**Four-axis SCARA arm for small-parts assembly**

**Who needs it**
- Assembly plants that move parts of up to 5 kg between trays, presses and fixtures.
- They run the robots themselves and pay for repairs. Their own fitters must change any motor, worn drive part or cable on site within half a shift.
- A crash must cost a cheap part, not an arm.

**Performance**
- Reach 600 mm, payload 5 kg.
- Swing at least 115° each way at the shoulder and 125° at the elbow; 180 mm vertical travel; one full tool turn each way.
- Speeds 375°/s shoulder, 600°/s elbow, 1,100 mm/s vertical, 1,500°/s tool.
- Repeatability ±0.02 mm in the plane.

**Fits into**
- Tables with six M10 threads, two rows 186 mm apart at 123 mm pitch, and two 6 mm dowels.
- Tools that clamp on a plain 20 mm shaft, with hubs up to 20 mm long and a 10 mm passage.
- The shaft's end reaches down to 20 mm above the table.
- A bought controller with 200 V servo stages, 800 W of motors in total.
- A 15-way socket and two 4 mm air lines at the outer arm.

**Limits**
- Base, with its sockets, within 320 × 230 mm; nothing higher than 950 mm.
- Mass 23 kg.
- Dry indoor halls.
- ISO 10218-1: the load stays up when power fails, and a trapped person can be freed without the drives. Position survives power-off.

**Business**
- 300 a year.
- Factory cost at most €6,000 without controller.
- The maker is an automation builder with its own machining, sheet-metal, welding and assembly shops. Regular suppliers provide castings, forgings, mouldings, extrusions, gears, printed parts, springs, surface treatment and electronics.

**Design reasoning**

**What the arm has to withstand**

1. **Stretched out with 5 kg.** The inertia about the shoulder is an estimated 4.6 kg m², of which the load is 5 × 0.6² = 1.8. The weight tilts the shoulder bearing with about 90 N m, a third of it from the load.
2. **Holding and lifting.** Load and quill weigh 5.8 kg, or 57 N.
3. **A crash at full speed.** At 375°/s (6.5 rad/s) the arm holds ½ × 4.6 × 6.5² ≈ 97 J. Something must take this without bending an arm.

**Getting 600 mm without backlash**

4. **Links.** The inner link is 340 mm and the outer 260 mm.
5. **Strain wave reducers at both joints.** A planetary gearbox costs less, but 3 arcminutes of backlash moves the tool 0.5 mm at 600 mm, against ±0.02 mm allowed. Each bought unit includes a crossed roller bearing, so a joint needs no other.
6. **Shoulder: 400 W, 80 to 1.** 5,000 rpm gives 375°/s. The motor's 1.27 × 80 = 102 N m exceeds the reducer's rated 63 N m, so the reducer sets the limit. The controller holds the peak to 137 N m: 137 / 4.6 = 30 rad/s², full speed in 0.22 s.
7. **Elbow: 200 W, 50 to 1.** 5,000 rpm gives 600°/s. 0.64 × 50 = 32 N m, rated at 22 after losses; the peak is 56 N m. A motor at the shoulder with a long belt would save only 0.82 × 0.34² = 0.09 kg m², 2% of the inertia, and add the belt's stretch. The motor sits on the elbow.
8. **Arms.** Both are 118 mm wide, in 6061-T6. The inner arm is 55 mm deep, pocketed from below to an 8 mm skin and 9 mm walls to save mass. Its bending lets the quill sink about 0.1 mm under 5 kg.

**One shaft that lifts and turns**

9. **Ball screw spline.** A separate screw beside a splined shaft needs a second guide and a wider arm. Here one hollow 20 mm shaft passes through a spline nut in the frame and a screw nut above it, and its lower end is the tool seat.
10. **Lift.** A 100 W motor drives the screw nut by a 3M belt, 36 to 48 teeth; the lead is 20 mm. 0.32 × 1.33 × 2π / 0.02 = 134 N, or 111 N after losses, against 57 N of weight. A 32-tooth pulley would push an eighth harder, but lift at only about 1,030 mm/s while the tool turns at full speed.
11. **Roll.** The same motor drives two belt stages, 18 to 78 and 15 to 42 teeth, 12.1 to 1: 3.5 N m rated. Sharing one motor type serves cost and spares.
12. **Two brakes.** With the spline nut free, a load would screw the quill down through a held screw nut. The load puts 57 × 0.02 / 2π = 0.18 N m on each nut: 0.14 N m at the lift motor, 0.015 at the roll motor. Each brake holds 0.32.

**Cables past two joints**

13. **Outside, in an arch.** Hollow reducers would hide the cables, but they cost more, and a cable change would open both joints. Instead twelve lines rise through a standpipe on the base, arch over in a 42.5 mm conduit and enter a box behind the elbow. The inner arm carries none.
14. **Service slack.** Each line has a loop behind the connector plate, which draws out with the cell and board. In the outer arm, clips on 60 mm posts hold the small motors' leads above the belts; the user cable has its own channel.

**Stops that are cheaper than arms**

15. **Shoulder.** Two rubber buffers act at 135°. Each sits on an S355 post whose 13 mm shank is meant to bend. Its full plastic moment is 13³ / 6 × 355 = 130 N m, about 8 kN at the arm's lower edge, 16 mm up; hardening raises that to an estimated 12 kN. With its set screw behind the connector plate loosened, the post lifts out of a bored seat.
16. **Elbow.** Two stops under the outer arm meet the inner arm's sides at about 140.3°, before the arm reaches the standpipe. A third on the inner arm backs them up.
17. **Quill.** A clamped collar lands on a cushion; a circlip below lifts a cushioned cup. Both act 4 to 5 mm past the 200 mm stroke.

**How each family is made at 300 a year**

- **Base:** sand-cast A356, milled on six faces. A solid block of its size weighs 22 kg, most of it chips. The core needs 1° of draft.
- **Arms, bridge, gusset, motor blocks:** milled 6061, without patterns. Bearing and reducer seats are bored.
- **Shoulder ring, motor flanges, nut housing, stop cap and cup, pulleys:** turned 6061, then drilled; pulley teeth are milled.
- **Intermediate shaft, spacers, stop posts and sleeves, collar:** turned steel.
- **Standpipe:** aluminium tube welded to a turned flange.
- **Plates, brackets, conduit box:** laser-cut, some bent. Connector plate, shelf and box are aluminium, left bare so that the earth studs touch metal. The release button's label is painted sheet, marked by laser.
- **Cover:** moulded ABS with 3 mm walls and 1.5° draft. The tool is dear for 300 a year; in return, lugs, roof and window seat need no further work.
- **Guard ring:** turned ABS.
- **Rubber:** buffers moulded, cushions cut from sheet.
- **Battery and brake board:** two-layer FR4 from an electronics supplier.
- **Bought:** motors, reducers, ball screw spline, belts, small pulleys, bearings, seals, conduit, sockets, screws.

**Order of assembly**

1. Bolt the shoulder ring to the base and set in the stops.
2. Bolt both reducers into the inner arm, lower it on the ring and screw it from inside the base.
3. Push in the shoulder motor from below, with its flange, seal and wave generator.
4. Set the outer frame on the elbow reducer; fit its motor from above.
5. Fit the spline nut, bearing bridge and roll belt.
6. Build the quill with screw nut, lift belt, housing and stop cap on the bench; lower it in and add the stop cup.
7. Fit the small motors. Slotted plates tension their belts.
8. Fit standpipe, box and conduit; draw in, plug and tie the harness.
9. Close the plates and cover; fit collar and circlips.

**Service:** the elbow, lift and roll motors are reached under the cover, the shoulder motor through the base's floor, so the robot must first be unbolted from its table. Loose, it can tip: the empty arm, stretched out, pulls with about 60 N m, and by estimate it still tips the base when folded to one side. A hoist must hold the robot before its bolts come out, so it needs lifting eyes above its centre of gravity, and a lock for the folded arm. Still to be worked out: where the eyes can sit, since the outer arm sweeps 2 mm above the inner one, how the slings pass the conduit, and what the lock grips.

**Check against the brief**

The model that follows lacks the arm lock and the lifting eyes, which hold up its release.

| Target | Verdict |
|---|---|
| Reach 600 mm | Met: 340 + 260 |
| Payload 5 kg | To be tested: drives and brakes suffice, but the bearings' moment rating is still to be confirmed |
| Travel | Met for each axis: ±130°, ±140°, 200 mm, ±360°. Behind the base the quill can't be lowered fully over the plugs, but only beyond the swings asked for: at 115° and 125° its axis is still 340 × sin 115° − 260 × sin 60° = 83 mm off the base's midline, and the plugs end at about 60. A tool that reaches out more than the 23 mm between must stay raised there too |
| Speeds | To be confirmed: the motors reach them by calculation, also when lift and roll add up: the motor turns the screw nut at up to 5,000 × 36 / 48 = 3,750 rpm, of which following the roll takes 250, and (3,750 − 250) × 20 / 60 = 1,167 mm/s. The nut then turns at 3,550 rpm for 1,100 mm/s; its maker must confirm that speed before release |
| ±0.02 mm | To be tested |
| Table pattern | Met for the bolts: six 11 mm holes, rows 2 × 93 = 186 mm apart, 123 mm pitch. There are two 6 mm dowel holes; the buyer must confirm their places |
| Tool seat | Sizes met: 20 mm shaft, 23 mm long, 10 mm bore. Plain surface missed: the spline's four ball grooves run through the seat, which also has a flat for a hub's screw. Question to the buyer: may his hubs clamp over them? |
| Lowest shaft end 20 mm | Met: 7 mm |
| 800 W | Met: 400 + 200 + 100 + 100 |
| User services | Met: a 15-way D-sub in the frame's side, two 4 mm air unions on the conduit box |
| Base 320 × 230 mm | Met: 283 × 206 |
| Height 950 mm | To be tested: the arch reaches about 840 with the arm stretched, and an estimated 910 where the shoulder's swing brings its ends together |
| 23 kg | Missed: base 9.0, inner arm 4.9, outer arm 9.9, quill 0.8, about 24.7 kg by estimate without the cables. In stainless steel, standpipe, box, shelf and connector plate would add another 1.2 kg; the buyer must be asked to allow the 1.7 too many, and what the cables and lifting eyes add |
| Dry halls | Met; the guard ring round the quill is open |
| ISO 10218-1 | Load holding met by calculation. Shoulder and elbow have no brakes and can be pushed; the force this takes must be measured. The release button needs 24 V in a power cut too, so a bought buffer with a 1.2 Ah battery, beside the controller, feeds its line and nothing else; the two brakes draw 0.6 A. Pressed, it lets quill and load drop, so a label beside it says to hold them first. The assessment, still to be done, must show whether a label is enough |
| Position kept | Cell-backed absolute encoders; to be tested |
| Repair in half a shift | Missed for the shoulder motor and its reducer, whose screws lie behind the motor's flange: without lifting eyes and arm lock neither can be changed safely. The rest is to be tested |
| Cheap crash part | To be tested, once the force on the elbow's stops, whose sleeves aren't made to bend, and the shock on both reducers are worked out |
| €6,000 | Not costed, which must be done before release; served by the cast base, outside conduit and shared small motor |

**Weak spots still open**

- Changing the lift belt or the spline nut's belt means drawing the quill.
- With the elbow on its stop's steel, the arm clears the standpipe by an estimated 1.7 mm. If the stop gives more than that in a crash, its sleeve must be thicker.
- A full-speed shoulder crash may reach the standpipe. From the post's steel to the pipe the arm has about 4.4°; at 8 kN on a 0.14 m lever it needs 97 / (8,000 × 0.14) = 0.087 rad, or 5°, at 12 kN 3.3°. The rubber's share must be worked out, and the shank thickened if that isn't enough.
- The inner arm is open below, so it twists more when the elbow is bent. The first arm must be measured there.
- Behind the base, only the controller keeps a lowered quill off the plugs. Pushed by hand, it can hit them; the buyer must be asked whether they need a guard.

design.py (build123d, millimetres) builds the pieces and their assembly, and ends with product, the parts list, where each made piece names the folder of its shop programs. Its other words: bodies: what moves as one, the first standing still; joins: how the copies of a body hold; joints: a tree, each at 0 in the pose drawn; couples: gears, screws, belts and cables; cables: drawn only; order: each copy with the way it comes from, and how far; show: about six seconds of the product at work; stands: false if it is held, hung or bolted down; mounted: what a wall, door or bench holds; yearly: how many are made in a year; spec: the ratings, loads, sizes and flows of such a product; drives: what moves each axis; tools: tool points with their payload; unit: two parts of one bought reducer or screw; tolerances: datums, sizes and fits that matter, by piece. Part 1 of 4:

FILE: design.py
"""Four-axis SCARA robot arm, 600 mm reach."""

import functools
import math
from types import SimpleNamespace as Sizes

from build123d import *


# ---- Skeleton
INNER, OUTER = 340, 260  # shoulder to elbow, elbow to quill
ARM_W, ARM_GAP = 118, 2
SHOULDER_SWING, ELBOW_SWING, ROLL_SWING = 130, 140, 360  # past its range the elbow meets a buffer before the arm meets the standpipe, or the quill the base
STROKE, OVERTRAVEL = 200, 4.5  # the controller keeps the quill to its stroke; past each end it runs free, and then meets a cushion
FIT, SLIP, PLAY, LEAD_IN = 0.03, 0.02, 0.2, 0.5  # play of a spigot, of a hub and of a loose ring; chamfer of seats and spigots

# ---- Screws (ISO 261, ISO 273, ISO 4762)
PITCH = {3: 0.5, 4: 0.7, 5: 0.8, 6: 1.0, 8: 1.25}
CORE = {3: 2.5, 4: 3.3, 5: 4.2, 6: 5.0, 8: 6.8}
CLEAR = {3: 3.4, 4: 4.5, 5: 5.5, 6: 6.6, 8: 9.0}
HEAD = {3: 5.5, 4: 7, 5: 8.5, 6: 10, 8: 13}
KEY = {3: 2.5, 4: 3, 5: 4, 6: 5, 8: 6}
CBORE = {3: 6, 4: 8, 5: 9.5, 6: 11, 8: 14}
TAP_DEPTH = {3: 7.5, 4: 9.5, 5: 9.5, 6: 10, 8: 15.5}
SINK = 2.24  # ISO 10642 head, in diameters
DRILL_POINT = 140
WASHER_T = 0.8  # ISO 7089 M4

# ---- Base
BASE_FRONT, BASE_REAR, BASE_W, BASE_H = -100, 170, 164, 187
FOOT_W, FOOT_T = 206, 10
BOLT_D, BOLT_Y, BOLT_PITCH = 11, 93, 123  # floor bolts M10
DOWEL_D, DOWEL_X = 6, -51
BASE_WALL, BASE_REAR_WALL, BASE_TOP, BASE_DRAFT, BASE_CORNER, BASE_FILLET = 7, 12, 14, 1, 14, 8
BASE_BORE = 100
HATCH_W, HATCH_LOW, HATCH_HIGH, HATCH_R = 130, 18, 150, 12
STOP_PAD, STOP_PAD_Z, STOP_PAD_R = 16, 152, 12  # the roof is thickened round each stop
BOTTOM_L, BOTTOM_W, BOTTOM_T, BOTTOM_R, BOTTOM_SINK, BOTTOM_PLAY = 262, 170, 3, 12, 3.5, 1
BASE_MID = (BASE_FRONT + BASE_REAR) / 2
BOLTS = [(BASE_MID + k * BOLT_PITCH, s * BOLT_Y) for k in (-1, 0, 1) for s in (-1, 1)]
DOWELS = [(DOWEL_X, s * BOLT_Y) for s in (-1, 1)]
BOTTOM_SCREWS = [(k * 100, s * 78.5) for k in (-1, 0, 1) for s in (-1, 1)]
SPARE_HOLES = [(96, s * 38) for s in (-1, 1)]  # spare M6 threads

# ---- Connector plate; places on it are (y, z)
PANEL_T, PANEL_LOW = 2, 1
PANEL_SCREWS = [(s * 75, z) for s in (-1, 1) for z in (20, 95, 170)]
SOCKET_OUT = 11
SOCKET_HOLE, SOCKET_FLAT, SOCKET_BACK = 28.4, 13.2, 14
SOCKET_Y, POWER_Z, SIGNAL_Z = 42, 128, 82
SOCKETS = {  # each has an insert and a key of its own, so that no plug fits another's socket
    "Motor socket A": Sizes(at=(SOCKET_Y, POWER_Z), pins=8, key=0, rating="500 V 13 A"),
    "Motor socket B": Sizes(at=(-SOCKET_Y, POWER_Z), pins=12, key=80, rating="500 V 13 A"),
    "Encoder socket": Sizes(at=(SOCKET_Y, SIGNAL_Z), pins=19, key=170, rating="250 V 5 A"),
    "Signal socket": Sizes(at=(-SOCKET_Y, SIGNAL_Z), pins=16, key=280, rating="250 V 5 A"),
}
SOCKET_PLACES = [socket.at for socket in SOCKETS.values()]
UNION_HOLE, UNION_BACK = 12.3, 14
PANEL_UNIONS = [(0, 72), (0, 100)]
BUTTON_AT, BUTTON_HOLE = (50, 38), 16.3
BUTTON_BARREL, BUTTON_HEAD, BUTTON_HEAD_H, BUTTON_BUTTON, BUTTON_RAISE, BUTTON_TRAVEL = 16, 18, 2, 12, 0.3, 2.5
BUTTON_THREAD_L, BUTTON_DEPTH, BUTTON_TABS, BUTTON_TAB_L, BUTTON_NUT = 15, 26, [(-4, 0), (0, 0), (4, 0)], 7, 18
LABEL_AT, LABEL_L, LABEL_W, LABEL_T, LABEL_R = (2, 40), 46, 30, 0.5, 2  # between the board's standoffs
EARTH_AT, EARTH_SPREAD, CELL_AT, CELL_CLIP, CLIP_FOOT, STUD_L = (0, 126), 35, (-40, 38), 16, 2, 10
CELL_D, CELL_L = 14.5, 25  # 1/2 AA
BOARD_AT, BOARD_L, BOARD_W, BOARD_T, BOARD_R, BOARD_HOLE = (2, 40), 62, 36, 1.6, 2, 3.2
BOARD_HOLES = [(a * 27, b * 14) for a in (-1, 1) for b in (-1, 1)]
BOARD_PLUGS = dict(supply=(-16, 10), cell=(4, 10), encoders=(16, 10), lift_brake=(-18, -10), roll_brake=(-9, -10), button=(0, -10))
CLINCH_D, BOARD_POST, TIE_POST = 4.2, 8, 20
TIE_L, TIE_W, TIE_T, TIE_NECK, TIE_HOLES = 44, 14, 1.5, 10, (-30, -15)
TIE_REACH = 18.5
BUNDLE_R = 10  # circle on which the cables lie in the conduit
# The harness bracket lies in a recess over the hatch; places on it are measured from the hatch's top edge.
BRACKET_W, BRACKET_TOP, BRACKET_WEB, BRACKET_NECK, BRACKET_TIP = 32, 16, -2, -18, -28
BRACKET_SCREWS, BRACKET_SINK, BRACKET_RECESS, BRACKET_THREAD = [(s * 10, 9) for s in (-1, 1)], 4.5, (42, 36, 6), 14

# ---- Strain wave units: hat type with a crossed roller bearing; z runs from the circular spline's face, away from the motor
SHOULDER = Sizes(size=25, ratio=80, spline_d=85, spline_w=10, teeth_d=63.5, spline_circle=77, d=110, ring_from=11, length=37, ring_circle=102, pilot=92, m=4, thread=10.5, mouth=64)
ELBOW = Sizes(size=20, ratio=50, spline_d=70, spline_w=8.5, teeth_d=50.8, spline_circle=62, d=90, ring_from=9.5, length=33.5, ring_circle=84, pilot=77, m=3, thread=8, mouth=52)
UNIT_SCREWS, UNIT_START, HAT_T, HAT_PILOT, SPLINE_SEAT, WEB_T = 12, 15, 3, 2, 3, 14
HUB_D, HUB_L, HUB_WEB, HUB_SCREW_Z = 28, 14, 3, -3
HUB_NECK, OLDHAM_T, OLDHAM_LUG, OLDHAM_FLOAT, CAM_TOP = 22, 3, 5, 0.3, 7  # the wave generator's coupling
FLANGE_D, FLANGE_T, FLANGE_SPIGOT, FLANGE_BORE, FLANGE_CIRCLE = 92, 8, 7, 25, 82  # motor flange
SEAL_D, SEAL_W, SEAL_Z = 30, 7, 5.5  # shaft seal, DIN 3760 A
CORD, GROOVE_W, GROOVE_DEPTH, GROOVE_Z = 2, 2.7, 1.6, 11.2  # O-ring
MOTOR_BACK = WEB_T + FLANGE_T

# ---- AC servo motors; z runs from the mounting face toward the shaft's end
LARGE = dict(frame=60, flange_t=6, pilot=50, pilot_h=3, circle=70, screws=4, shaft=14, shaft_l=30, rotor=30, cap=16, brake=0)
SMALL = dict(frame=40, flange_t=5, pilot=30, pilot_h=2.5, circle=46, screws=2, shaft=8, shaft_l=25, rotor=19, cap=16)
MOTOR_1, MOTOR_2 = Sizes(**LARGE, length=100, stack=50, plug=62), Sizes(**LARGE, length=80, stack=28, plug=42)
# Lift and roll have the same braked motor: with the spline nut free, a load would screw the quill down through the held screw nut.
MOTOR_3 = Sizes(**SMALL, length=102, stack=30, brake=30, plug=26)
PLUG_OUT, PLUG_W, PLUG_H = 10, 16, 12
SHAFT_KEY, SHAFT_KEY_L, SHAFT_KEY_Z, FLAT_DEPTH = 5, 10, 23, 0.5  # DIN 6885

# ---- Shoulder ring, from the base's top
RING_D, RING_T, RING_CIRCLE, RING_SCREWS, RING_SUNK = 162, 14, 147, 12, 6.5
RING_BOSS_D, RING_SPIGOT, RING_FLOOR, FLANGE_ROOM = 94, 4, 3, 94
RING_SEAT = RING_FLOOR + WEB_T

# ---- Inner arm, from the shoulder axis on its underside
INNER_Z, INNER_T = BASE_H + RING_T + ARM_GAP, 55
TAIL, TAIL_W, TAIL_START, INNER_NOSE, INNER_CHAMFER = 72, 66, 37, 75, 8
CAP_D, CAP_T, CAP_CIRCLE, CAP_PLAY = 88, 3, 78, 0.4
GREASE_BORE, POCKET_PLAY = 64, 1
CAP_CORD, CAP_REBATE_D, CAP_REBATE = 1.5, 71, 1.15  # the O-ring under each cap
# One rib between the pockets backs the walls where the shoulder's buffers strike; the other, a low one, seats the elbow's stop.
INNER_POCKETS, INNER_POCKET_W, INNER_SKIN, INNER_POCKET_R = [(-138, -62), (-183, -150), (-288, -213)], 100, 8, 12
INNER_TIP_POCKET, NARROW_POCKET_R = (-410, -390), 8
OVER_STOP_RIB = (INNER_POCKETS[2][0], INNER_POCKETS[1][1])
KEY_HOLE_D, INNER_TOP_HOLES, INNER_SIDE_HOLE = 12, [(-192, s * 52) for s in (-1, 1)], (32, 45)
CAP_THREAD, SIDE_THREAD = 6, 7
SHOULDER_Z = BASE_H + RING_SEAT
SHOULDER_POCKET = SHOULDER_Z + SHOULDER.length - INNER_Z

# ---- Stops: a rubber buffer on a steel core, whose foot is sunk in a bored seat
# The shoulder meets its buffers at 135 degrees. In a crash the post's slim shank bends, at under 12 kN, and spares base and arm.
BASE_STOP = Sizes(d=22, h=30, core=13, proud=27, foot=20, sunk=30, places=[(149, s * 51) for s in (-1, 1)])
POST_NECK, POST_GROOVE_D, POST_GROOVE_W, POST_GROOVE_Z, POST_SCREW_L = 1, 17, 5, -20, 10  # a set screw in the groove holds the post down
# The elbow meets one of two stops under the outer arm at 140.3 degrees, and its steel at 142.1; the one on the inner arm stands behind them, at 148.
ARM_STOP = Sizes(d=30, h=18, core=22, proud=15, foot=22, sunk=22, places=[(-198, 0)])
FRAME_STOPS = [(-141, s * 21) for s in (-1, 1)]
SLEEVE_M, SLEEVE_THREAD, SLEEVE_BORE, SEAT_FLOOR = 6, 14, 14, 4  # a screw through the seat's floor holds the sleeve in
STOP_RIB = ARM_STOP.sunk + SEAT_FLOOR
BUFFER_R, BUFFER_STRETCH = 4, 0.6

# ---- Outer arm frame, from the elbow axis on its underside
FRAME_Z, FRAME_H = INNER_Z + INNER_T + ARM_GAP, 59
FRAME_REAR, FRAME_NOSE, FRAME_NOSE_W, FRAME_CHAMFER = 61, 54, 54, 30
FRAME_TOP = FRAME_Z + FRAME_H
ELBOW_Z = FRAME_Z + SPLINE_SEAT
ELBOW_FLOOR = SPLINE_SEAT + WEB_T
ELBOW_POCKET = INNER_Z + INNER_T - (ELBOW_Z - ELBOW.length)
BAYS, BAY_W, BAY_FLOOR, BAY_R = [(-218, -157), (-125, -51)], 64, 5, 11  # the rib between them seats the elbow's stops
BAY_REAR = BAYS[-1][1]
LEDGE_POCKETS, LEDGE_POCKET_Y, LEDGE_POCKET_W, LEDGE_POCKET_DEPTH = [(-216, -162), (-120, -52)], 45.5, 17, 24  # in the underside
CHANNEL_END, CHANNEL_Y, CHANNEL_W, CHANNEL_DEPTH = -180, -44.5, 6.5, 18.5  # the user cable lies in it, walled off from the belts and under the cover's rim
NOSE_POCKET, NUT_SEAT, MOUTH_LEAD, BELT_WAY_L, BELT_WAY_W = 74, 26, 1, 38, 70
USER_HOLES, USER_HOLE_Z, REAR_HOLES = [38 - 100 * k for k in range(4)], 31, [(s * 47, 26) for s in (-1, 1)]
DSUB_X, DSUB_Z, GRIP_HOLE_X = -195, 44, -221  # the user socket, and beside it a thread for the grip of its cable
# DA-15 (IEC 60807-3), mounted from the rear: the plug's shell enters the cut-out, and plate and jack post together are as high as the socket's nose.
DSUB_PITCH, DSUB_HOLE, DSUB_CUTOUT, DSUB_NOSE, DSUB_NOSE_L, DSUB_LEAN, DSUB_NUT, DSUB_BACK = 33.3, 3.1, (28.8, 11.4, 3.3), (24.7, 7.9, 2.5), 6.2, 10, 4, 8
DSUB_PLATE, DSUB_PLATE_T, DSUB_PLAY, DSUB_R, DSUB_SCREW_PITCH = (66, 17), 1.2, 0.6, 3.5, 56
DSUB_SLOT, DSUB_SLOT_DEPTH, DSUB_THREAD = (44, 14, 5.5), 25, 6  # room for the socket and its cores
JACK_POST = Sizes(m=3, flats=5.5, length=5, stud=6, depth=3.5)

# ---- Ball screw spline
QUILL_D, QUILL_BORE, QUILL_L, QUILL_Z, LEAD = 20, 10, 445, 107, 20
HELIX_FROM, HELIX_TURNS, BALL_D, SPLINE_ANGLES = 130, 15, 3.2, (70, 110, 250, 290)
TOOL_SEAT = 23  # the length that a tool's hub grips, under the circlip
STOP_GROOVE, STOP_B, STOP_LUG, STOP_GAP = 19, 2.6, 4, 3.6  # DIN 471
NUT_FLANGE_D, NUT_FLANGE_T, NUT_PILOT, NUT_PILOT_L, NUT_CIRCLE, NUT_HEAD, NUT_TAIL = 72, 6, 56, 19, 64, 43.5, 32
SPLINE_NUT_L, SPLINE_NUT_HEAD, SCREW_NUT_L, SCREW_NUT_HEAD = 63, 23, 49, -25  # head: the pulley's face from the flange's seat
PULLEY_CIRCLE, PULLEY_SPIGOT, PULLEY_SPIGOT_L, PULLEY_BORE = 33, 25, 2.5, 21.5
COLLAR_D, COLLAR_T, COLLAR_SLIT, COLLAR_SCREW_AT, COLLAR_SEAT, COLLAR_M = 36, 13, 1.5, (-14, 5), 6.5, 4
COLLAR_RECESS_D, COLLAR_RECESS = 29, 3
QUILL_GROOVES = (TOOL_SEAT, QUILL_L - COLLAR_RECESS)
CUSHION_D, CUSHION_T, CUSHION_RIM = 32, 8, 2
# The stop cup hangs under the outer arm; its levels are measured from the arm's underside.
CUP_BRIM_D, CUP_BRIM_T, CUP_TOP, CUP_CROWN_D, CUP_LOW, CUP_HOLE = 84, 2.5, 3, 41, -24, 21
CUP_BORES = [(48, -6), (35, -20)]  # (diameter, floor)
CUP_CIRCLE, CUP_SCREW_HOLE, CUP_THREAD, CUP_CUSHION_D = 74, 5.5, 10, 66
CUP_SCREW = Sizes(d=5, length=10, m=4, thread=8, neck=3, neck_l=2, head=9, head_h=4, key=2.5)  # shoulder screw
STOP_CAP_D, STOP_CAP_H, STOP_CAP_BORE, STOP_CAP_FLANGE, STOP_CAP_ROOF, STOP_CAP_RELIEF = 43, 42, 35, 4, 6, (46, 0.5)
HOUSING_D, HOUSING_H, HOUSING_FOOT_D, HOUSING_FOOT_T, HOUSING_SPIGOT = 74, 60, 90, 6, 4
HOUSING_CIRCLE, HOUSING_ANGLES, HOUSING_WINDOW_AT, HOUSING_WINDOW = 82, (80, 145, 215, 280), (0, 12), (50, 52, 7.5)

# ---- Belt drives (HTD 3M and 5M)
# Pulley: a groove's depth and width, and the radius of the tips. Belt: a tooth's height and radius, and the radius at its root.
HTD3 = Sizes(pitch=3, land=0.38, back=0.8, depth=1.28, groove=2, tip=0.3, height=1.17, tooth=0.87, root=0.27, width=9, face=10.3, rim=1.2, hub=7.5, disc=11, skirt=0)
HTD5 = Sizes(pitch=5, land=0.57, back=1.17, depth=2.16, groove=3.2, tip=0.48, height=2.06, tooth=1.49, root=0.43, width=15, face=17, rim=1.5, hub=0, disc=16, skirt=11)


def belt_drive(form, large, small, teeth):
    """A belt of so many teeth round two pulleys: their radii, the centre distance, and the angles of a groove on each."""
    r1, r2 = (n * form.pitch / (2 * math.pi) for n in (large, small))
    apart = teeth * form.pitch / 3
    for _ in range(30):
        lean = math.asin((r1 - r2) / apart)
        apart = (teeth * form.pitch - math.pi * (r1 + r2) - 2 * lean * (r1 - r2)) / (2 * math.cos(lean))
    run = apart * math.cos(lean)
    starts = [math.degrees(math.pi / 2 - lean + way / r) for way, r in ((form.pitch / 2, r1), ((run + form.pitch / 2) % form.pitch, r2))]
    return Sizes(form=form, large=large, small=small, teeth=teeth, r1=r1, r2=r2, apart=apart, lean=lean, run=run, starts=starts)


LIFT_BELT, ROLL_BELT, MOTOR_BELT = belt_drive(HTD3, 48, 36, 87), belt_drive(HTD5, 42, 15, 82), belt_drive(HTD3, 78, 18, 92)
IDLER_X = -OUTER + ROLL_BELT.apart
ROLL_MOTOR_X, LIFT_MOTOR_X = IDLER_X + MOTOR_BELT.apart, -OUTER + LIFT_BELT.apart
PLATE_L, PLATE_W, PLATE_T, PLATE_R, SLOT_X, SLOT_Y, TAKE_UP = 42, 87, 6, 3, 12, 37, 4
BLOCK_W, BLOCK_H, PULLEY_GAP = 10, 36, 0.5
BRIDGE_T, BRIDGE_BOSS, BRIDGE_H, BRIDGE_LIP, BRIDGE_MOUTH = 8, 36, 33.5, 2, 24
BEARING_BORE, BEARING_D, BEARING_W, BEARING_HUB, SPACER_T = 12, 28, 8, 17, 12  # 6001
CLIP_T, CLIP_GROOVE_D, CLIP_GROOVE_W, CLIP_LUG, CLIP_B, CLIP_HOLE, CLIP_GAP = 1.2, 29.4, 1.3, 4.8, 2.9, 2, 5.4  # DIN 472
IDLER_END_D, IDLER_END_L, IDLER_COLLAR_D, IDLER_COLLAR_T, IDLER_L, IDLER_THREAD, END_WASHER_T = 10, 19.5, 16, 5, 54, 12, 1.5
WHEEL_KEY = Sizes(width=4, length=10, z=47, seat=BEARING_BORE, depth=2.5, keyway=7.8)  # DIN 6885
PINION_KEY = Sizes(width=3, length=16, z=-15, seat=IDLER_END_D, depth=1.8, keyway=6.4)  # DIN 6885
WHEEL_WEB, WHEEL_HUB, WHEEL_BOSS, WHEEL_RECESS, WHEEL_SKIRT, WHEEL_DROP = 4, 14.5, 24, 60, 66, 18.5
BEARING_TOP = BRIDGE_LIP + 2 * BEARING_W + SPACER_T
WHEEL_Z = BEARING_TOP + SPACER_T
SLOTS = [(a * SLOT_X, b * SLOT_Y) for a in (-1, 1) for b in (-1, 1)]
BLOCK_HOLES, BLOCKS = [(a * SLOT_X, 0) for a in (-1, 1)], [(0, b * SLOT_Y) for b in (-1, 1)]

# ---- P-clips on posts, which carry the small motors' leads over the belts; the last clip stands just before the plugs
CABLE_POST, POST_SETBACK = Sizes(m=4, flats=7, length=60, stud=8, depth=8), 32
P_CLIP = Sizes(d=10, w=10, t=1.2, gap=0.2, bend=1, hole=4.4, reach=13, end=18)
CLIP_LEGS = 2 * P_CLIP.t + P_CLIP.gap
CABLE_POSTS = [(x, -SLOT_Y) for x in (ROLL_MOTOR_X + POST_SETBACK, (ROLL_MOTOR_X + IDLER_X) / 2, LIFT_MOTOR_X + POST_SETBACK)] + [(ROLL_MOTOR_X + POST_SETBACK, SLOT_Y)]

# ---- Cover, from the elbow axis on the frame's top
COVER_H, COVER_HALF, COVER_DRAFT, COVER_WALL, COVER_BLEND = 161, 49, 1.5, 3, 3
TOWER_R, TOWER_X, WAIST_R, ROOF_EDGE = 53, -2, 40, 9
NOSE_H, RIDGE_X, RIDGE_R, DOME_X, DOME_R = 131, -112, 250, -28, 190
PAD_H, PAD_R, PAD_L, PAD_DRAFT = 152, 36, 90, 8
STEP_FROM, STEP_TO, STEP_HALF, STEP_H = 4, 52.5, 51.5, 80
NOTCH_W, NOTCH_H = 76, 56
WINDOW_X, WINDOW_L, WINDOW_W, PANE_L, PANE_W, PANE_R, PANE_T, PANE_Z = -59, 58, 56, 82, 62, 3, 4, 157.5
PANE_SCREWS = [(a * 35, b * 24) for a in (-1, 1) for b in (-1, 1)]
LUGS, LUG_D, LUG_H, LUG_GRIP, LUG_THREAD = [(x, s * 53) for x in (-213, -69) for s in (-1, 1)], 11, 11, 4, 10
GUARD_D, GUARD_H, GUARD_BORE, GUARD_NECK_D, GUARD_NECK, GUARD_EDGE = 65, 28, 56, 62, 2, 1
GUARD_HOLE = 60

# ---- Conduit: standpipe, box and fittings (PG29)
PIPE_X = 127
PIPE_D, PIPE_BORE, PIPE_L, PIPE_THREAD_L = 42, 35, 186, 14
PIPE_FOOT_D, PIPE_FOOT_T, PIPE_FOOT_LIP, PIPE_CIRCLE, PIPE_SEAT_D, PIPE_SEAT_T = 68, 5, 2, 56, 59, 4
PG_D, PG_PITCH, PG_CORE, PG_CORE_L, PG_HOLE, PG_L = 37, 1.588, 35.5, 18, 37.4, 12
FITTING_H, FITTING_BORE, FITTING_DEPTH, CONDUIT_D, RIB_PITCH, RIBS = 114, 29, 40, 42.5, 5, 34
ARCH_Z = 815
BOX_X, BOX_L, BOX_W, BOX_H, BOX_T, BOX_FEET, BOX_RELIEF, BOX_SKIRT = 93, 80, 84, 62, 2, 110, 5, 0.5
BOX_SCREWS = [(a * 28, b * 50) for a in (-1, 1) for b in (-1, 1)]
BOX_UNIONS, BOX_TIE_Z, BOX_GAP = [(-11, 20), (11, 20)], 42, 0.3  # (x, z) on the far wall
SHELF_T, SHELF_R, SHELF_EARTH = 4, 2, (22, -26)
GUSSET_L, GUSSET_W, GUSSET_H, GUSSET_TIP, GUSSET_GRIP, GUSSET_THREAD = 40, 30, 35, 12, 8, 10.5
GUSSET_BOLTS, GUSSET_SCREWS = [(s * 8, -21) for s in (-1, 1)], [(x, s * 8) for x in (10, 31) for s in (-1, 1)]  # (y, z) and (x, y)
PIPE_TOP = BASE_H + PIPE_FOOT_LIP + PIPE_L + PIPE_SEAT_T
BRACKET_STEP = BASE_REAR - BRACKET_SINK - TIE_REACH - PIPE_X
BOX_Z = FRAME_TOP + SHELF_T

UP, DOWN = (Align.CENTER, Align.CENTER, Align.MIN), (Align.CENTER, Align.CENTER, Align.MAX)
FLIP = Rot(180, 0, 0)


# ---------------------------------------------------------------- features that recur
def circle(d, count, start=0):
    return [(d / 2 * math.cos(a), d / 2 * math.sin(a)) for a in (math.radians(start + 360 * k / count) for k in range(count))]


def shifted(places, x, y=0):
    return [(x + u, y + v) for u, v in places]


def on_top(places, z):
    return [Pos(x, y, z) for x, y in places]


def beneath(places, z):
    return [Pos(x, y, z) * FLIP for x, y in places]


def facing(place, way):
    return Plane(place, z_dir=way).location


def section(*points):
    """A half section (radius, z), to be revolved about z."""
    with BuildSketch(Plane.XZ) as sketch:
        Polygon(*points, align=None)
    return sketch.sketch


def sleeve(outer, inner, low, high):
    return section((inner / 2, low), (outer / 2, low), (outer / 2, high), (inner / 2, high))


def both_sides(half):
    return [*half, *[(x, -y) for x, y in half[::-1]]]


def drilled_depth(m, depth):
    return depth + 2 * PITCH[m]


def point_length(d):
    return d / 2 / math.tan(math.radians(DRILL_POINT / 2))


def cut_with(profile, places):
    """Subtracts the revolved profile at each place; a place's z points out of the work."""
    with BuildPart() as tool:
        revolve(profile, Axis.Z)
    add([place * tool.part for place in places], mode=Mode.SUBTRACT)


def holes(places, d, depth, lead=0):
    mouth = [(d / 2 + lead, 0), (d / 2, -lead)] if lead else [(d / 2, 0)]
    cut_with(section((0, 0), *mouth, (d / 2, -depth), (0, -depth)), places)


def tapped_holes(places, m, depth=None):
    depth = depth or TAP_DEPTH[m]
    r, end = CORE[m] / 2, drilled_depth(m, depth)
    cut_with(section((0, 0), (m / 2, 0), (m / 2, -depth), (r, -depth), (r, -end), (0, -end - point_length(CORE[m]))), places)


def counterbored_holes(places, m, sunk, depth):
    cut_with(section((0, 0), (CBORE[m] / 2, 0), (CBORE[m] / 2, -sunk), (CLEAR[m] / 2, -sunk), (CLEAR[m] / 2, -depth), (0, -depth)), places)


def countersunk_holes(places, m, depth):
    r = SINK * m / 2
    cut_with(section((0, 0), (r, 0), (CLEAR[m] / 2, CLEAR[m] / 2 - r), (CLEAR[m] / 2, -depth), (0, -depth)), places)


def pocket(plane, centre, length, width, radius, depth):
    with BuildSketch(plane) as sketch:
        with Locations(centre):
            RectangleRounded(length, width, radius)
    extrude(sketch.sketch, amount=depth, dir=-plane.z_dir, mode=Mode.SUBTRACT)


def hexagon(flats, low, high, mode=Mode.ADD):
    with BuildSketch(Plane.XY.offset(low)) as sketch:
        RegularPolygon(flats / 2, 6, major_radius=False)
    extrude(sketch.sketch, amount=high - low, mode=mode)


RING_HOLES = circle(RING_CIRCLE, RING_SCREWS)
FLANGE_HOLES = circle(FLANGE_CIRCLE, 2, 30) + circle(FLANGE_CIRCLE, 2, 150)
CAP_HOLES = circle(CAP_CIRCLE, 4)
PLATE_HOLES = circle(SMALL["circle"], SMALL["screws"], 45)
PIPE_HOLES = circle(PIPE_CIRCLE, 4, 45)
NUT_HOLES = circle(NUT_CIRCLE, 6, 30)
CUP_HOLES = circle(CUP_CIRCLE, 3, 60)
PULLEY_HOLES = circle(PULLEY_CIRCLE, 4, 45)
HOUSING_HOLES = [circle(HOUSING_CIRCLE, 1, angle)[0] for angle in HOUSING_ANGLES]
LEDGE_HOLES = [*shifted(HOUSING_HOLES, -OUTER), *[place for x in (LIFT_MOTOR_X, IDLER_X, ROLL_MOTOR_X) for place in shifted(SLOTS, x)], *CABLE_POSTS]
PANEL_POSTS = shifted(BOARD_HOLES, *BOARD_AT)
PANEL_STUDS = [EARTH_AT, (CELL_AT[0] - CELL_CLIP, CELL_AT[1])]
INNER_OUTLINE = both_sides([(-INNER - INNER_NOSE, INNER_CHAMFER - ARM_W / 2), (INNER_CHAMFER - INNER - INNER_NOSE, -ARM_W / 2), (TAIL_START, -ARM_W / 2), (TAIL, -TAIL_W / 2)])
FRAME_OUTLINE = both_sides([(-OUTER - FRAME_NOSE, -FRAME_NOSE_W / 2), (FRAME_CHAMFER - OUTER - FRAME_NOSE, -ARM_W / 2), (FRAME_REAR, -ARM_W / 2)])
GUSSET_OUTLINE = [(0, 0), (0, -GUSSET_H), (GUSSET_GRIP, -GUSSET_H), (GUSSET_L, -GUSSET_TIP), (GUSSET_L, 0)]
TIE_OUTLINE = both_sides([(8 - TIE_L, -TIE_W / 2), (-5, -TIE_W / 2), (-3, -TIE_NECK / 2), (3, -TIE_NECK / 2), (5, -TIE_W / 2), (8, -TIE_W / 2)])
BRACKET_NOTCHES = [[(s * x, BRACKET_NECK + y) for x, y in ((BRACKET_W / 2, -5), (TIE_NECK / 2, -3), (TIE_NECK / 2, 3), (BRACKET_W / 2, 5))][::-s] for s in (-1, 1)]
EDGE = 0.4  # broken edges of the arms


def spline_holes(unit):
    return circle(unit.spline_circle, UNIT_SCREWS, UNIT_START)


def ring_holes(unit):
    return circle(unit.ring_circle, UNIT_SCREWS, UNIT_START)


def motor_holes(motor):
    return circle(motor.circle, motor.screws, 45)


# ---------------------------------------------------------------- base
def base_room():
    """The cast hollow, open at the bottom. Its two rear corners end lower, and leave a pad of metal round each stop."""
    with BuildSketch() as whole:
        with Locations((BASE_MID + (BASE_WALL - BASE_REAR_WALL) / 2, 0)):
            RectangleRounded(BASE_REAR - BASE_FRONT - BASE_WALL - BASE_REAR_WALL, BASE_W - 2 * BASE_WALL, BASE_CORNER)
    with BuildSketch() as notched:
        add(whole.sketch)
        with Locations(*[(x + STOP_PAD, y + math.copysign(STOP_PAD, y)) for x, y in BASE_STOP.places]):
            Rectangle(4 * STOP_PAD, 4 * STOP_PAD, mode=Mode.SUBTRACT)
        fillet(notched.vertices().filter_by_position(Axis.X, BASE_MID, BASE_REAR), STOP_PAD_R)
    with BuildPart() as room:
        for plan, height, radius in ((whole, STOP_PAD_Z, BASE_FILLET / 2), (notched, BASE_H - BASE_TOP, BASE_FILLET)):
            with BuildPart() as block:
                extrude(plan.sketch, amount=height, taper=BASE_DRAFT)
                fillet(block.faces().sort_by(Axis.Z)[-1].edges(), radius)
    return room.part


def make_base():
    with BuildPart() as base:
        with Locations((BASE_MID, 0, 0)):
            Box(BASE_REAR - BASE_FRONT, BASE_W, BASE_H, align=UP)
            Box(BASE_REAR - BASE_FRONT, FOOT_W, FOOT_T, align=UP)
        add(base_room(), mode=Mode.SUBTRACT)
        pocket(Plane.XY.offset(BOTTOM_SINK), (BASE_MID, 0), BOTTOM_L + BOTTOM_PLAY, BOTTOM_W + BOTTOM_PLAY, BOTTOM_R, BOTTOM_SINK)
        pocket(Plane.YZ.offset(BASE_REAR), (0, (HATCH_LOW + HATCH_HIGH) / 2), HATCH_W, HATCH_HIGH - HATCH_LOW, HATCH_R, 2 * BASE_REAR_WALL)
        holes(on_top(BOLTS, FOOT_T), BOLT_D, FOOT_T)
        holes(on_top(DOWELS, FOOT_T), DOWEL_D, FOOT_T)
        holes([Pos(0, 0, BASE_H)], BASE_BORE, BASE_TOP + BASE_FILLET, LEAD_IN)
        holes([Pos(PIPE_X, 0, BASE_H)], PIPE_BORE, BASE_TOP + BASE_FILLET)
        tapped_holes(on_top(RING_HOLES + SPARE_HOLES, BASE_H), 6)
        tapped_holes(on_top(shifted(PIPE_HOLES, PIPE_X), BASE_H), 4)
        holes(on_top(BASE_STOP.places, BASE_H), BASE_STOP.foot, BASE_STOP.sunk, LEAD_IN)
        for x, y in BASE_STOP.places:  # for the posts' set screws, behind the connector plate
            holes([facing((BASE_REAR, y, BASE_H + POST_GROOVE_Z), (1, 0, 0))], 4, BASE_REAR - x)
        pocket(Plane.YZ.offset(BASE_REAR), (0, HATCH_HIGH), *BRACKET_RECESS, BRACKET_SINK)
        tapped_holes([facing((BASE_REAR - BRACKET_SINK, y, HATCH_HIGH + z), (1, 0, 0)) for y, z in BRACKET_SCREWS], 4, BRACKET_THREAD)
        tapped_holes(beneath(shifted(BOTTOM_SCREWS, BASE_MID), BOTTOM_SINK), 3)
        tapped_holes([facing((BASE_REAR, y, z), (1, 0, 0)) for y, z in PANEL_SCREWS], 4)
    return base.part


def make_bottom_cover():
    with BuildPart() as cover:
        with BuildSketch():
            RectangleRounded(BOTTOM_L, BOTTOM_W, BOTTOM_R)
        extrude(amount=BOTTOM_T)
        countersunk_holes(on_top(BOTTOM_SCREWS, BOTTOM_T), 3, BOTTOM_T)
    return cover.part


def panel_outline():
    with BuildSketch() as sketch:
        with Locations((0, (PANEL_LOW + BASE_H) / 2)):
            RectangleRounded(BASE_W, BASE_H - PANEL_LOW, 1.5)
        with Locations(*SOCKET_PLACES):
            add(socket_cutout(), mode=Mode.SUBTRACT)
        for places, d in ((PANEL_SCREWS, CLEAR[4]), (PANEL_UNIONS, UNION_HOLE), ([BUTTON_AT], BUTTON_HOLE)):
            with Locations(*places):
                Circle(d / 2, mode=Mode.SUBTRACT)
    return sketch.sketch


@functools.cache
def socket_cutout():
    """A round hole with a flat, which keeps the socket from turning."""
    return Face(Wire.make_circle(SOCKET_HOLE / 2)) & Pos(0, SOCKET_FLAT - SOCKET_HOLE) * Face.make_rect(2 * SOCKET_HOLE, 2 * SOCKET_HOLE)


def make_connector_plate():
    with BuildPart() as plate:
        extrude(panel_outline(), amount=PANEL_T, dir=(0, 0, 1))
        holes(on_top(PANEL_POSTS, PANEL_T), CLINCH_D, PANEL_T)
        holes(on_top(PANEL_STUDS, PANEL_T), 4, PANEL_T)
    return plate.part


def make_release_label():  # stuck on beside the brake release button
    with BuildPart() as label:
        with BuildSketch():
            RectangleRounded(LABEL_L, LABEL_W, LABEL_R)
        extrude(amount=LABEL_T)
    return label.part


def harness_plate_outline():
    with BuildSketch() as sketch:
        Polygon(*TIE_OUTLINE, align=None)
        with Locations(*[(x, 0) for x in TIE_HOLES]):
            Circle(CLEAR[3] / 2, mode=Mode.SUBTRACT)
    return sketch.sketch


def make_harness_plate():  # the harness is tied to its neck in the conduit box
    with BuildPart() as plate:
        extrude(harness_plate_outline(), amount=TIE_T, dir=(0, 0, 1))
    return plate.part


def bent_strip(plane, t, *corners):
    """The section of a bent sheet along its middle line, with inside radii of one thickness."""
    with BuildSketch(plane) as strip:
        with BuildLine() as line:
            FilletPolyline(*corners, radius=1.5 * t)
        trace(line.line, t)
    return strip.sketch


def make_harness_bracket():  # the harness is tied to its neck under the standpipe
    t, web, tongue = TIE_T, BRACKET_WEB - TIE_T / 2, -BRACKET_STEP - TIE_T / 2
    with BuildPart() as bracket:
        extrude(bent_strip(Plane.YZ, t, (BRACKET_TOP, t / 2), (web, t / 2), (web, tongue), (BRACKET_TIP, tongue)), amount=BRACKET_W / 2, both=True)
        with BuildSketch(Plane.XY.offset(tongue)):
            for notch in BRACKET_NOTCHES:
                Polygon(*notch, align=None)
        extrude(amount=t, both=True, mode=Mode.SUBTRACT)
        holes(on_top(BRACKET_SCREWS, t), CLEAR[4], t)
    return bracket.part


def make_battery_and_brake_board():
    with BuildPart() as board:
        with BuildSketch():
            RectangleRounded(BOARD_L, BOARD_W, BOARD_R)
            with Locations(*BOARD_HOLES):
                Circle(BOARD_HOLE / 2, mode=Mode.SUBTRACT)
        extrude(amount=BOARD_T)
    return board.part


# ---------------------------------------------------------------- shoulder and elbow
def make_shoulder_ring():
    c, spigot, seat, mouth, top = LEAD_IN, (BASE_BORE - FIT) / 2, SHOULDER.spline_d / 2, SHOULDER.mouth / 2, RING_SEAT + SPLINE_SEAT
    with BuildPart() as ring:
        revolve(section((mouth + MOUTH_LEAD, RING_FLOOR), (FLANGE_ROOM / 2, RING_FLOOR), (FLANGE_ROOM / 2, -RING_SPIGOT), (spigot - c, -RING_SPIGOT), (spigot, c - RING_SPIGOT), (spigot, 0),
                        (RING_D / 2, 0), (RING_D / 2, RING_T - c), (RING_D / 2 - c, RING_T), (RING_BOSS_D / 2, RING_T), (RING_BOSS_D / 2, top),
                        (seat + c, top), (seat, top - c), (seat, RING_SEAT), (mouth, RING_SEAT), (mouth, RING_FLOOR + MOUTH_LEAD)), Axis.Z)
        counterbored_holes(on_top(RING_HOLES, RING_T), 6, RING_SUNK, RING_T)
        counterbored_holes(beneath(spline_holes(SHOULDER), RING_FLOOR), SHOULDER.m, SHOULDER.m + 0.5, WEB_T)
        tapped_holes(beneath(FLANGE_HOLES, RING_FLOOR), 5)
    return ring.part


def motor_flange(unit):
    """Carries the motor; its O-ring and shaft seal close the hole that the wave generator goes in by."""
    c, spigot, pilot, top = LEAD_IN, (unit.mouth - FIT) / 2, LARGE["pilot"] / 2, FLANGE_T + FLANGE_SPIGOT
    with BuildPart() as flange:
        revolve(section((pilot + c, 0), (FLANGE_D / 2, 0), (FLANGE_D / 2, FLANGE_T), (spigot, FLANGE_T), (spigot, top - c), (spigot - c, top),
                        (SEAL_D / 2 + c, top), (SEAL_D / 2, top - c), (SEAL_D / 2, SEAL_Z), (FLANGE_BORE / 2, SEAL_Z),
                        (FLANGE_BORE / 2, LARGE["pilot_h"] + c), (pilot, LARGE["pilot_h"] + c), (pilot, c)), Axis.Z)
        revolve(sleeve(unit.mouth, unit.mouth - 2 * GROOVE_DEPTH, GROOVE_Z - GROOVE_W / 2, GROOVE_Z + GROOVE_W / 2), Axis.Z, mode=Mode.SUBTRACT)
        holes(on_top(FLANGE_HOLES, FLANGE_T), CLEAR[5], FLANGE_T)
        holes(on_top(motor_holes(MOTOR_1), FLANGE_T), 4, FLANGE_T)
    return flange.part


def make_shoulder_motor_flange():
    return motor_flange(SHOULDER)


def make_elbow_motor_flange():
    return motor_flange(ELBOW)


def stop_seats(places):
    holes(places, ARM_STOP.foot, ARM_STOP.sunk, LEAD_IN)
    holes(places, CLEAR[SLEEVE_M], STOP_RIB)


def make_inner_arm():
    with BuildPart() as arm:
        with BuildSketch():
            Polygon(*INNER_OUTLINE, align=None)
        extrude(amount=INNER_T)
        chamfer(arm.edges().filter_by(Plane.XY), EDGE)
        for (front, rear), left, radius in [*[(ends, INNER_SKIN, INNER_POCKET_R) for ends in INNER_POCKETS], (OVER_STOP_RIB, STOP_RIB, INNER_POCKET_R), (INNER_TIP_POCKET, INNER_SKIN, NARROW_POCKET_R)]:
            pocket(Plane.XY.offset(INNER_T - left), ((front + rear) / 2, 0), rear - front, INNER_POCKET_W, radius, INNER_T)
        # The shoulder unit lies in the underside and the elbow unit in the top; a cap closes each from the other face.
        for unit, face, depth in ((SHOULDER, FLIP, SHOULDER_POCKET), (ELBOW, Pos(-INNER, 0, INNER_T), ELBOW_POCKET)):
            floor, back = face * Pos(0, 0, -depth), face * Pos(0, 0, -INNER_T) * FLIP
            holes([face], unit.d + POCKET_PLAY, depth)
            holes([floor], unit.pilot, HAT_PILOT + LEAD_IN, EDGE)
            holes([face], GREASE_BORE, INNER_T)
            tapped_holes([floor * Pos(*p) for p in ring_holes(unit)], unit.m, unit.thread)
            holes([back], CAP_D, CAP_T)
            holes([back], CAP_REBATE_D, CAP_T + CAP_REBATE)
            tapped_holes([back * Pos(*p, -CAP_T) for p in CAP_HOLES], 3, CAP_THREAD)
        holes([Pos(-RING_CIRCLE / 2, 0, INNER_T)], KEY_HOLE_D, INNER_SKIN)  # a key reaches the ring's screws through it, and a pin in the front one sets the shoulder's zero
        stop_seats(on_top(ARM_STOP.places, INNER_T))
        tapped_holes(on_top(INNER_TOP_HOLES, INNER_T), 4)
        tapped_holes([facing((INNER_SIDE_HOLE[0], s * ARM_W / 2, INNER_SIDE_HOLE[1]), (0, s, 0)) for s in (-1, 1)], 4, SIDE_THREAD)
    return arm.part


def make_joint_cap():
    with BuildPart() as cap:
        Cylinder((CAP_D - CAP_PLAY) / 2, CAP_T, align=UP)
        countersunk_holes(on_top(CAP_HOLES, CAP_T), 3, CAP_T)
    return cap.part


def stop_buffer(stop):
    with BuildPart() as part:
        Cylinder(stop.d / 2, stop.h, align=UP)
        fillet(part.edges().sort_by(Axis.Z)[-1], BUFFER_R)
        Cylinder((stop.core - BUFFER_STRETCH) / 2, stop.proud, align=UP, mode=Mode.SUBTRACT)
    return part.part


def make_shoulder_stop_post():  # z = 0 is the seat's mouth
    c, foot, shank, low, top = LEAD_IN, (BASE_STOP.foot - FIT) / 2, BASE_STOP.core / 2, -BASE_STOP.sunk, BASE_STOP.proud
    with BuildPart() as post:
        revolve(section((0, low), (foot - c, low), (foot, low + c), (foot, -POST_NECK), (shank + POST_NECK, -POST_NECK), (shank, 0), (shank, top - c), (shank - c, top), (0, top)), Axis.Z)
        revolve(sleeve(BASE_STOP.foot, POST_GROOVE_D, POST_GROOVE_Z - POST_GROOVE_W / 2, POST_GROOVE_Z + POST_GROOVE_W / 2), Axis.Z, mode=Mode.SUBTRACT)
    return post.part


def make_elbow_stop_sleeve():  # z = 0 is the seat's mouth
    length = ARM_STOP.sunk + ARM_STOP.proud
    with BuildPart() as part:
        revolve(sleeve(ARM_STOP.foot - FIT, 0, -ARM_STOP.sunk, ARM_STOP.proud), Axis.Z)
        chamfer(part.edges().filter_by(GeomType.CIRCLE), LEAD_IN)
        holes([Pos(0, 0, ARM_STOP.proud)], SLEEVE_BORE, length - SLEEVE_THREAD)
        holes([Pos(0, 0, ARM_STOP.proud)], SLEEVE_M, length)
    return part.part


def make_shoulder_buffer():
    return stop_buffer(BASE_STOP)


def make_elbow_buffer():
    return stop_buffer(ARM_STOP)


# ---------------------------------------------------------------- outer arm
def make_outer_arm_frame():
    top, side = Plane.XY.offset(FRAME_H), Plane.XZ.offset(ARM_W / 2)
    with BuildPart() as frame:
        with BuildSketch():
            Polygon(*FRAME_OUTLINE, align=None)
        extrude(amount=FRAME_H)
        chamfer(frame.edges().filter_by(Plane.XY), EDGE)
        # One trough: the spline nut's pocket, the roll belt's bay and the elbow motor's pocket.
        holes([Pos(-OUTER, 0, FRAME_H)], NOSE_POCKET, FRAME_H - NUT_SEAT, EDGE)
        pocket(top, (-OUTER / 2, 0), OUTER, BAY_W, BAY_R, FRAME_H - NUT_SEAT)
        pocket(top, (BELT_WAY_L / 2 - OUTER, 0), BELT_WAY_L, BELT_WAY_W, BAY_R, FRAME_H - NUT_SEAT)
        pocket(top, (BAY_REAR, 0), -2 * BAY_REAR, BAY_W, BAY_R, FRAME_H - ELBOW_FLOOR)
        for front, rear in BAYS:
            pocket(top, ((front + rear) / 2, 0), rear - front, BAY_W, BAY_R, FRAME_H - BAY_FLOOR)
        holes([Pos(0, 0, FRAME_H)], FLANGE_ROOM, FRAME_H - ELBOW_FLOOR)
        # Underside
        for front, rear in LEDGE_POCKETS:
            for s in (-1, 1):
                pocket(Plane.XY.offset(LEDGE_POCKET_DEPTH), ((front + rear) / 2, s * LEDGE_POCKET_Y), rear - front, LEDGE_POCKET_W, NARROW_POCKET_R, LEDGE_POCKET_DEPTH)
        stop_seats(beneath(FRAME_STOPS, 0))
        tapped_holes(beneath(shifted(CUP_HOLES, -OUTER), 0), CUP_SCREW.m, CUP_THREAD)
        # Elbow
        holes([Pos(0, 0, ELBOW_FLOOR)], ELBOW.mouth, ELBOW_FLOOR, MOUTH_LEAD)
        holes([FLIP], ELBOW.spline_d, SPLINE_SEAT, EDGE)
        counterbored_holes(on_top(spline_holes(ELBOW), ELBOW_FLOOR), ELBOW.m, ELBOW.m + 0.5, ELBOW_FLOOR)
        tapped_holes(on_top(FLANGE_HOLES, ELBOW_FLOOR), 5)
        # Quill and belt drives
        holes([Pos(-OUTER, 0, NUT_SEAT)], NUT_PILOT, NUT_SEAT, EDGE)
        tapped_holes(on_top(shifted(NUT_HOLES, -OUTER), NUT_SEAT), 4)
        tapped_holes(on_top(LEDGE_HOLES, FRAME_H), 4)
        tapped_holes(on_top(LUGS, FRAME_H), 3, LUG_THREAD)
        # User socket, user threads and the gusset's threads
        pocket(side, (DSUB_X, DSUB_Z), *[size + DSUB_PLAY for size in DSUB_PLATE], DSUB_R, DSUB_PLATE_T)
        pocket(side, (DSUB_X, DSUB_Z), *DSUB_SLOT, DSUB_SLOT_DEPTH)
        with BuildSketch(top):
            SlotCenterPoint((CHANNEL_END / 2, CHANNEL_Y), (0, CHANNEL_Y), CHANNEL_W)
        extrude(amount=-CHANNEL_DEPTH, mode=Mode.SUBTRACT)
        tapped_holes([facing((DSUB_X + s * DSUB_SCREW_PITCH / 2, DSUB_PLATE_T - ARM_W / 2, DSUB_Z), (0, -1, 0)) for s in (-1, 1)], 3, DSUB_THREAD)
        tapped_holes([facing((x, s * ARM_W / 2, USER_HOLE_Z), (0, s, 0)) for x in USER_HOLES for s in (-1, 1)], 4)
        tapped_holes([facing((GRIP_HOLE_X, -ARM_W / 2, USER_HOLE_Z), (0, -1, 0))], 4)
        tapped_holes([facing((FRAME_REAR, y, z), (1, 0, 0)) for y, z in REAR_HOLES], 4)
        tapped_holes([facing((FRAME_REAR, y, FRAME_H + z), (1, 0, 0)) for y, z in GUSSET_BOLTS], 5)
    return frame.part


def d_shape(width, height, radius):
    """The outline of a D-sub, wide side up; the width is taken over its rounded corners."""
    corner = 90 - DSUB_LEAN
    with BuildSketch() as sketch:
        Trapezoid(width + 2 * radius * (1 / math.tan(math.radians(corner / 2)) - 1), height, corner, rotation=180)
        fillet(sketch.vertices(), radius)
    return sketch.sketch


def socket_plate_outline():
    with BuildSketch() as sketch:
        RectangleRounded(*DSUB_PLATE, DSUB_R)
        add(d_shape(*DSUB_CUTOUT), mode=Mode.SUBTRACT)
        for pitch, d in ((DSUB_PITCH, DSUB_HOLE), (DSUB_SCREW_PITCH, CLEAR[3])):
            with Locations(*circle(pitch, 2)):
                Circle(d / 2, mode=Mode.SUBTRACT)
    return sketch.sketch


def make_socket_plate():  # carries the user socket, flush in the frame's side
    with BuildPart() as plate:
        extrude(socket_plate_outline(), amount=DSUB_PLATE_T, dir=(0, 0, 1))
    return plate.part


def make_nut_housing():  # carries the screw nut above the spline nut
    c, bore, spigot = LEAD_IN, NUT_PILOT / 2, (NOSE_POCKET - FIT) / 2
    with BuildPart() as housing:
        revolve(section((bore, -HOUSING_SPIGOT), (spigot - c, -HOUSING_SPIGOT), (spigot, c - HOUSING_SPIGOT), (spigot, 0), (HOUSING_FOOT_D / 2, 0), (HOUSING_FOOT_D / 2, HOUSING_FOOT_T),
                        (HOUSING_D / 2, HOUSING_FOOT_T), (HOUSING_D / 2, HOUSING_H), (bore + c, HOUSING_H), (bore, HOUSING_H - c)), Axis.Z)
        pocket(Plane.YZ.offset(HOUSING_FOOT_D / 2), HOUSING_WINDOW_AT, *HOUSING_WINDOW, HOUSING_FOOT_D / 2)  # an arch for the lift belt, open through the foot
        holes(on_top(HOUSING_HOLES, HOUSING_FOOT_T), CLEAR[4], HOUSING_FOOT_T)
        tapped_holes(on_top(NUT_HOLES, HOUSING_H), 4)
    return housing.part

def tip_d(form, teeth):
    return teeth * form.pitch / math.pi - 2 * form.land


def grooves(form, teeth, start):
    return circle(tip_d(form, teeth) - 2 * form.depth + form.groove, teeth, start)


def tip_corner(form, teeth):
    """Beside a groove on +x: the centre of the tip's radius, and where that radius meets the tips' circle and the groove."""
    r, (middle, _) = tip_d(form, teeth) / 2, grooves(form, teeth, 0)[0]
    reach, apart = r - form.tip, form.groove / 2 + form.tip
    x = (middle**2 + reach**2 - apart**2) / (2 * middle)
    centre = Vector(x, math.sqrt(reach**2 - x**2))
    return centre, centre * (r / reach), centre + (Vector(middle, 0) - centre) * (form.tip / apart)


def toothed_disc(form, teeth, start, low, high):
    r, (_, tip, flank) = tip_d(form, teeth) / 2, tip_corner(form, teeth)
    with BuildLine(mode=Mode.PRIVATE) as tooth:
        RadiusArc((tip.X, -tip.Y), (flank.X, -flank.Y), -form.tip)
        ThreePointArc((flank.X, -flank.Y), (r - form.depth, 0), flank)
        RadiusArc(flank, tip, -form.tip)
        RadiusArc(tip, Vector(tip.X, -tip.Y).rotate(Axis.Z, 360 / teeth), -r)
    outline = Wire([edge.rotate(Axis.Z, start + 360 * k / teeth) for k in range(teeth) for edge in tooth.edges()])
    extrude(Pos(0, 0, low) * Face(outline), amount=high - low, dir=(0, 0, 1))


def nut_pulley(drive, start):
    """Lies on a nut's head at z = 0; a skirt round the head centres it, or else a spigot in the head."""
    spigot, c, skirt, top = (PULLEY_SPIGOT - FIT) / 2, EDGE, drive.form.skirt, drive.form.disc - drive.form.skirt
    with BuildPart() as pulley:
        toothed_disc(drive.form, drive.large, start, -skirt, top)
        if skirt:
            holes([Pos(0, 0, -skirt) * FLIP], NUT_HEAD + FIT, skirt, c)
        else:
            revolve(section((0, 0), (0, -PULLEY_SPIGOT_L), (spigot - c, -PULLEY_SPIGOT_L), (spigot, c - PULLEY_SPIGOT_L), (spigot, 0)), Axis.Z)
        holes([Pos(0, 0, top)], PULLEY_BORE, top + PULLEY_SPIGOT_L)
        holes(on_top(PULLEY_HOLES, top), CLEAR[5], top)
    return pulley.part


def make_screw_nut_pulley():
    return nut_pulley(LIFT_BELT, -LIFT_BELT.starts[0])


def make_spline_nut_pulley():
    return nut_pulley(ROLL_BELT, ROLL_BELT.starts[0])


def keyway(key, length):
    Box(key.keyway, key.width, length, align=(Align.MIN, Align.CENTER, Align.MIN), mode=Mode.SUBTRACT)


def make_intermediate_pulley():  # a bell, whose teeth run level with the upper bearing; z = 0 is its web's underside
    rim = HTD3.disc - WHEEL_DROP
    with BuildPart() as pulley:
        toothed_disc(HTD3, MOTOR_BELT.large, MOTOR_BELT.starts[0], -WHEEL_DROP, rim)
        revolve(section((0, rim), (WHEEL_SKIRT / 2, rim), (WHEEL_SKIRT / 2, WHEEL_WEB), (WHEEL_BOSS / 2, WHEEL_WEB), (WHEEL_BOSS / 2, WHEEL_HUB), (0, WHEEL_HUB)), Axis.Z)
        holes([Pos(0, 0, -WHEEL_DROP) * FLIP], WHEEL_RECESS, WHEEL_DROP)
        holes([Pos(0, 0, WHEEL_HUB)], BEARING_BORE, WHEEL_HUB)
        keyway(WHEEL_KEY, WHEEL_HUB)
    return pulley.part


def make_intermediate_shaft():  # z = 0 is the collar's face under the lower bearing
    c, seat, end, low = LEAD_IN, BEARING_BORE / 2, (IDLER_END_D - SLIP) / 2, -IDLER_COLLAR_T - IDLER_END_L
    with BuildPart() as shaft:
        revolve(section((0, low), (end - c, low), (end, low + c), (end, -IDLER_COLLAR_T), (IDLER_COLLAR_D / 2, -IDLER_COLLAR_T), (IDLER_COLLAR_D / 2, 0),
                        (seat, 0), (seat, IDLER_L - c), (seat - c, IDLER_L), (0, IDLER_L)), Axis.Z)
        for key in (WHEEL_KEY, PINION_KEY):
            with BuildSketch(Plane.YZ.offset(key.seat / 2 - key.depth)):
                with Locations((0, key.z)):
                    SlotOverall(key.length, key.width, rotation=90)
            extrude(amount=seat, mode=Mode.SUBTRACT)
        tapped_holes([Pos(0, 0, IDLER_L), Pos(0, 0, low) * FLIP], 4, IDLER_THREAD)
    return shaft.part


def shaft_flats(d, low, length):
    """Two flats for set screws, toward +x and +y."""
    for turn in (0, 90):
        with Locations(Rot(0, 0, turn) * Pos(d - FLAT_DEPTH, 0, low)):
            Box(d, d, length, align=UP, mode=Mode.SUBTRACT)


def make_inner_spacer():  # between the bearings' inner rings, and under the large pulley
    with BuildPart() as spacer:
        revolve(sleeve(IDLER_COLLAR_D, BEARING_BORE + PLAY, 0, SPACER_T), Axis.Z)
    return spacer.part


def make_outer_spacer():  # between the bearings' outer rings
    with BuildPart() as spacer:
        revolve(sleeve(BEARING_D - PLAY, BRIDGE_MOUTH, 0, SPACER_T), Axis.Z)
    return spacer.part


def make_bearing_bridge():  # slides on the frame to tighten the spline nut's belt
    with BuildPart() as bridge:
        with BuildSketch():
            RectangleRounded(PLATE_L, PLATE_W, PLATE_R)
            with Locations(*SLOTS):
                SlotCenterToCenter(TAKE_UP, CLEAR[4], mode=Mode.SUBTRACT)
        extrude(amount=BRIDGE_T)
        Cylinder(BRIDGE_BOSS / 2, BRIDGE_H, align=UP)
        holes([Pos(0, 0, BRIDGE_H)], BEARING_D, BRIDGE_H - BRIDGE_LIP, EDGE)
        holes([Pos(0, 0, BRIDGE_H)], BRIDGE_MOUTH, BRIDGE_H)
        holes([Pos(0, 0, BEARING_TOP + CLIP_GROOVE_W)], CLIP_GROOVE_D, CLIP_GROOVE_W)
    return bridge.part


def motor_plate_outline():
    with BuildSketch() as sketch:
        RectangleRounded(PLATE_L, PLATE_W, PLATE_R)
        Circle(SMALL["pilot"] / 2 + 0.15, mode=Mode.SUBTRACT)
        with Locations(*SLOTS):
            SlotCenterToCenter(TAKE_UP, CLEAR[4], mode=Mode.SUBTRACT)
    return sketch.sketch


def make_motor_plate():  # slides on its blocks to tighten the belt
    with BuildPart() as plate:
        extrude(motor_plate_outline(), amount=PLATE_T, dir=(0, 0, 1))
        holes(on_top(PLATE_HOLES, PLATE_T), 4, PLATE_T)
    return plate.part


def make_motor_block():  # two of them carry a motor's plate, and lead its heat into the frame
    with BuildPart() as block:
        Box(PLATE_L, BLOCK_W, BLOCK_H, align=UP)
        holes(on_top(BLOCK_HOLES, BLOCK_H), CLEAR[4], BLOCK_H)
    return block.part


def make_quill_collar():
    with BuildPart() as collar:
        Cylinder(COLLAR_D / 2, COLLAR_T, align=UP)
        chamfer(collar.edges().filter_by(GeomType.CIRCLE), LEAD_IN)
        holes([FLIP], QUILL_D, COLLAR_T, EDGE)
        holes([Pos(0, 0, COLLAR_T)], COLLAR_RECESS_D, COLLAR_RECESS)  # holds the circlip, on which the collar bears when it lands
        Box(COLLAR_SLIT, COLLAR_D, COLLAR_T, align=(Align.CENTER, Align.MAX, Align.MIN), mode=Mode.SUBTRACT)
        mouth = facing((COLLAR_D / 2, *COLLAR_SCREW_AT), (1, 0, 0))
        holes([mouth], CBORE[COLLAR_M], COLLAR_D / 2 - COLLAR_SEAT)
        holes([mouth], CLEAR[COLLAR_M], COLLAR_D / 2)
        holes([mouth], COLLAR_M, COLLAR_D)
    return collar.part


def make_quill_cushion():  # the collar lands on it
    with BuildPart() as cushion:
        revolve(sleeve(CUSHION_D, PULLEY_BORE, 0, CUSHION_T), Axis.Z)
    return cushion.part


def make_stop_cup():  # the lower circlip lifts it against its cushion; it slides in the spline nut's bore and hangs on three shoulder screws
    c, spigot, brim, crown, low = LEAD_IN, (NUT_PILOT - PLAY) / 2, CUP_BRIM_D / 2, CUP_CROWN_D / 2, -CUP_SCREW.length
    with BuildPart() as cup:
        revolve(section((0, CUP_LOW), (crown - c, CUP_LOW), (crown, CUP_LOW + c), (crown, low), (brim, low), (brim, low + CUP_BRIM_T), (spigot, low + CUP_BRIM_T),
                        (spigot, CUP_TOP - c), (spigot - c, CUP_TOP), (0, CUP_TOP)), Axis.Z)
        for d, floor in (*CUP_BORES, (CUP_HOLE, CUP_LOW)):
            holes([Pos(0, 0, CUP_TOP)], d, CUP_TOP - floor)
        holes(beneath(CUP_HOLES, low), CUP_SCREW_HOLE, CUP_BRIM_T)
    return cup.part


def make_stop_cup_cushion():  # round the cup's spigot; the screws squeeze it half a millimetre between brim and arm
    with BuildPart() as cushion:
        revolve(sleeve(CUP_CUSHION_D, NUT_PILOT, 0, CUSHION_T), Axis.Z)
    return cushion.part
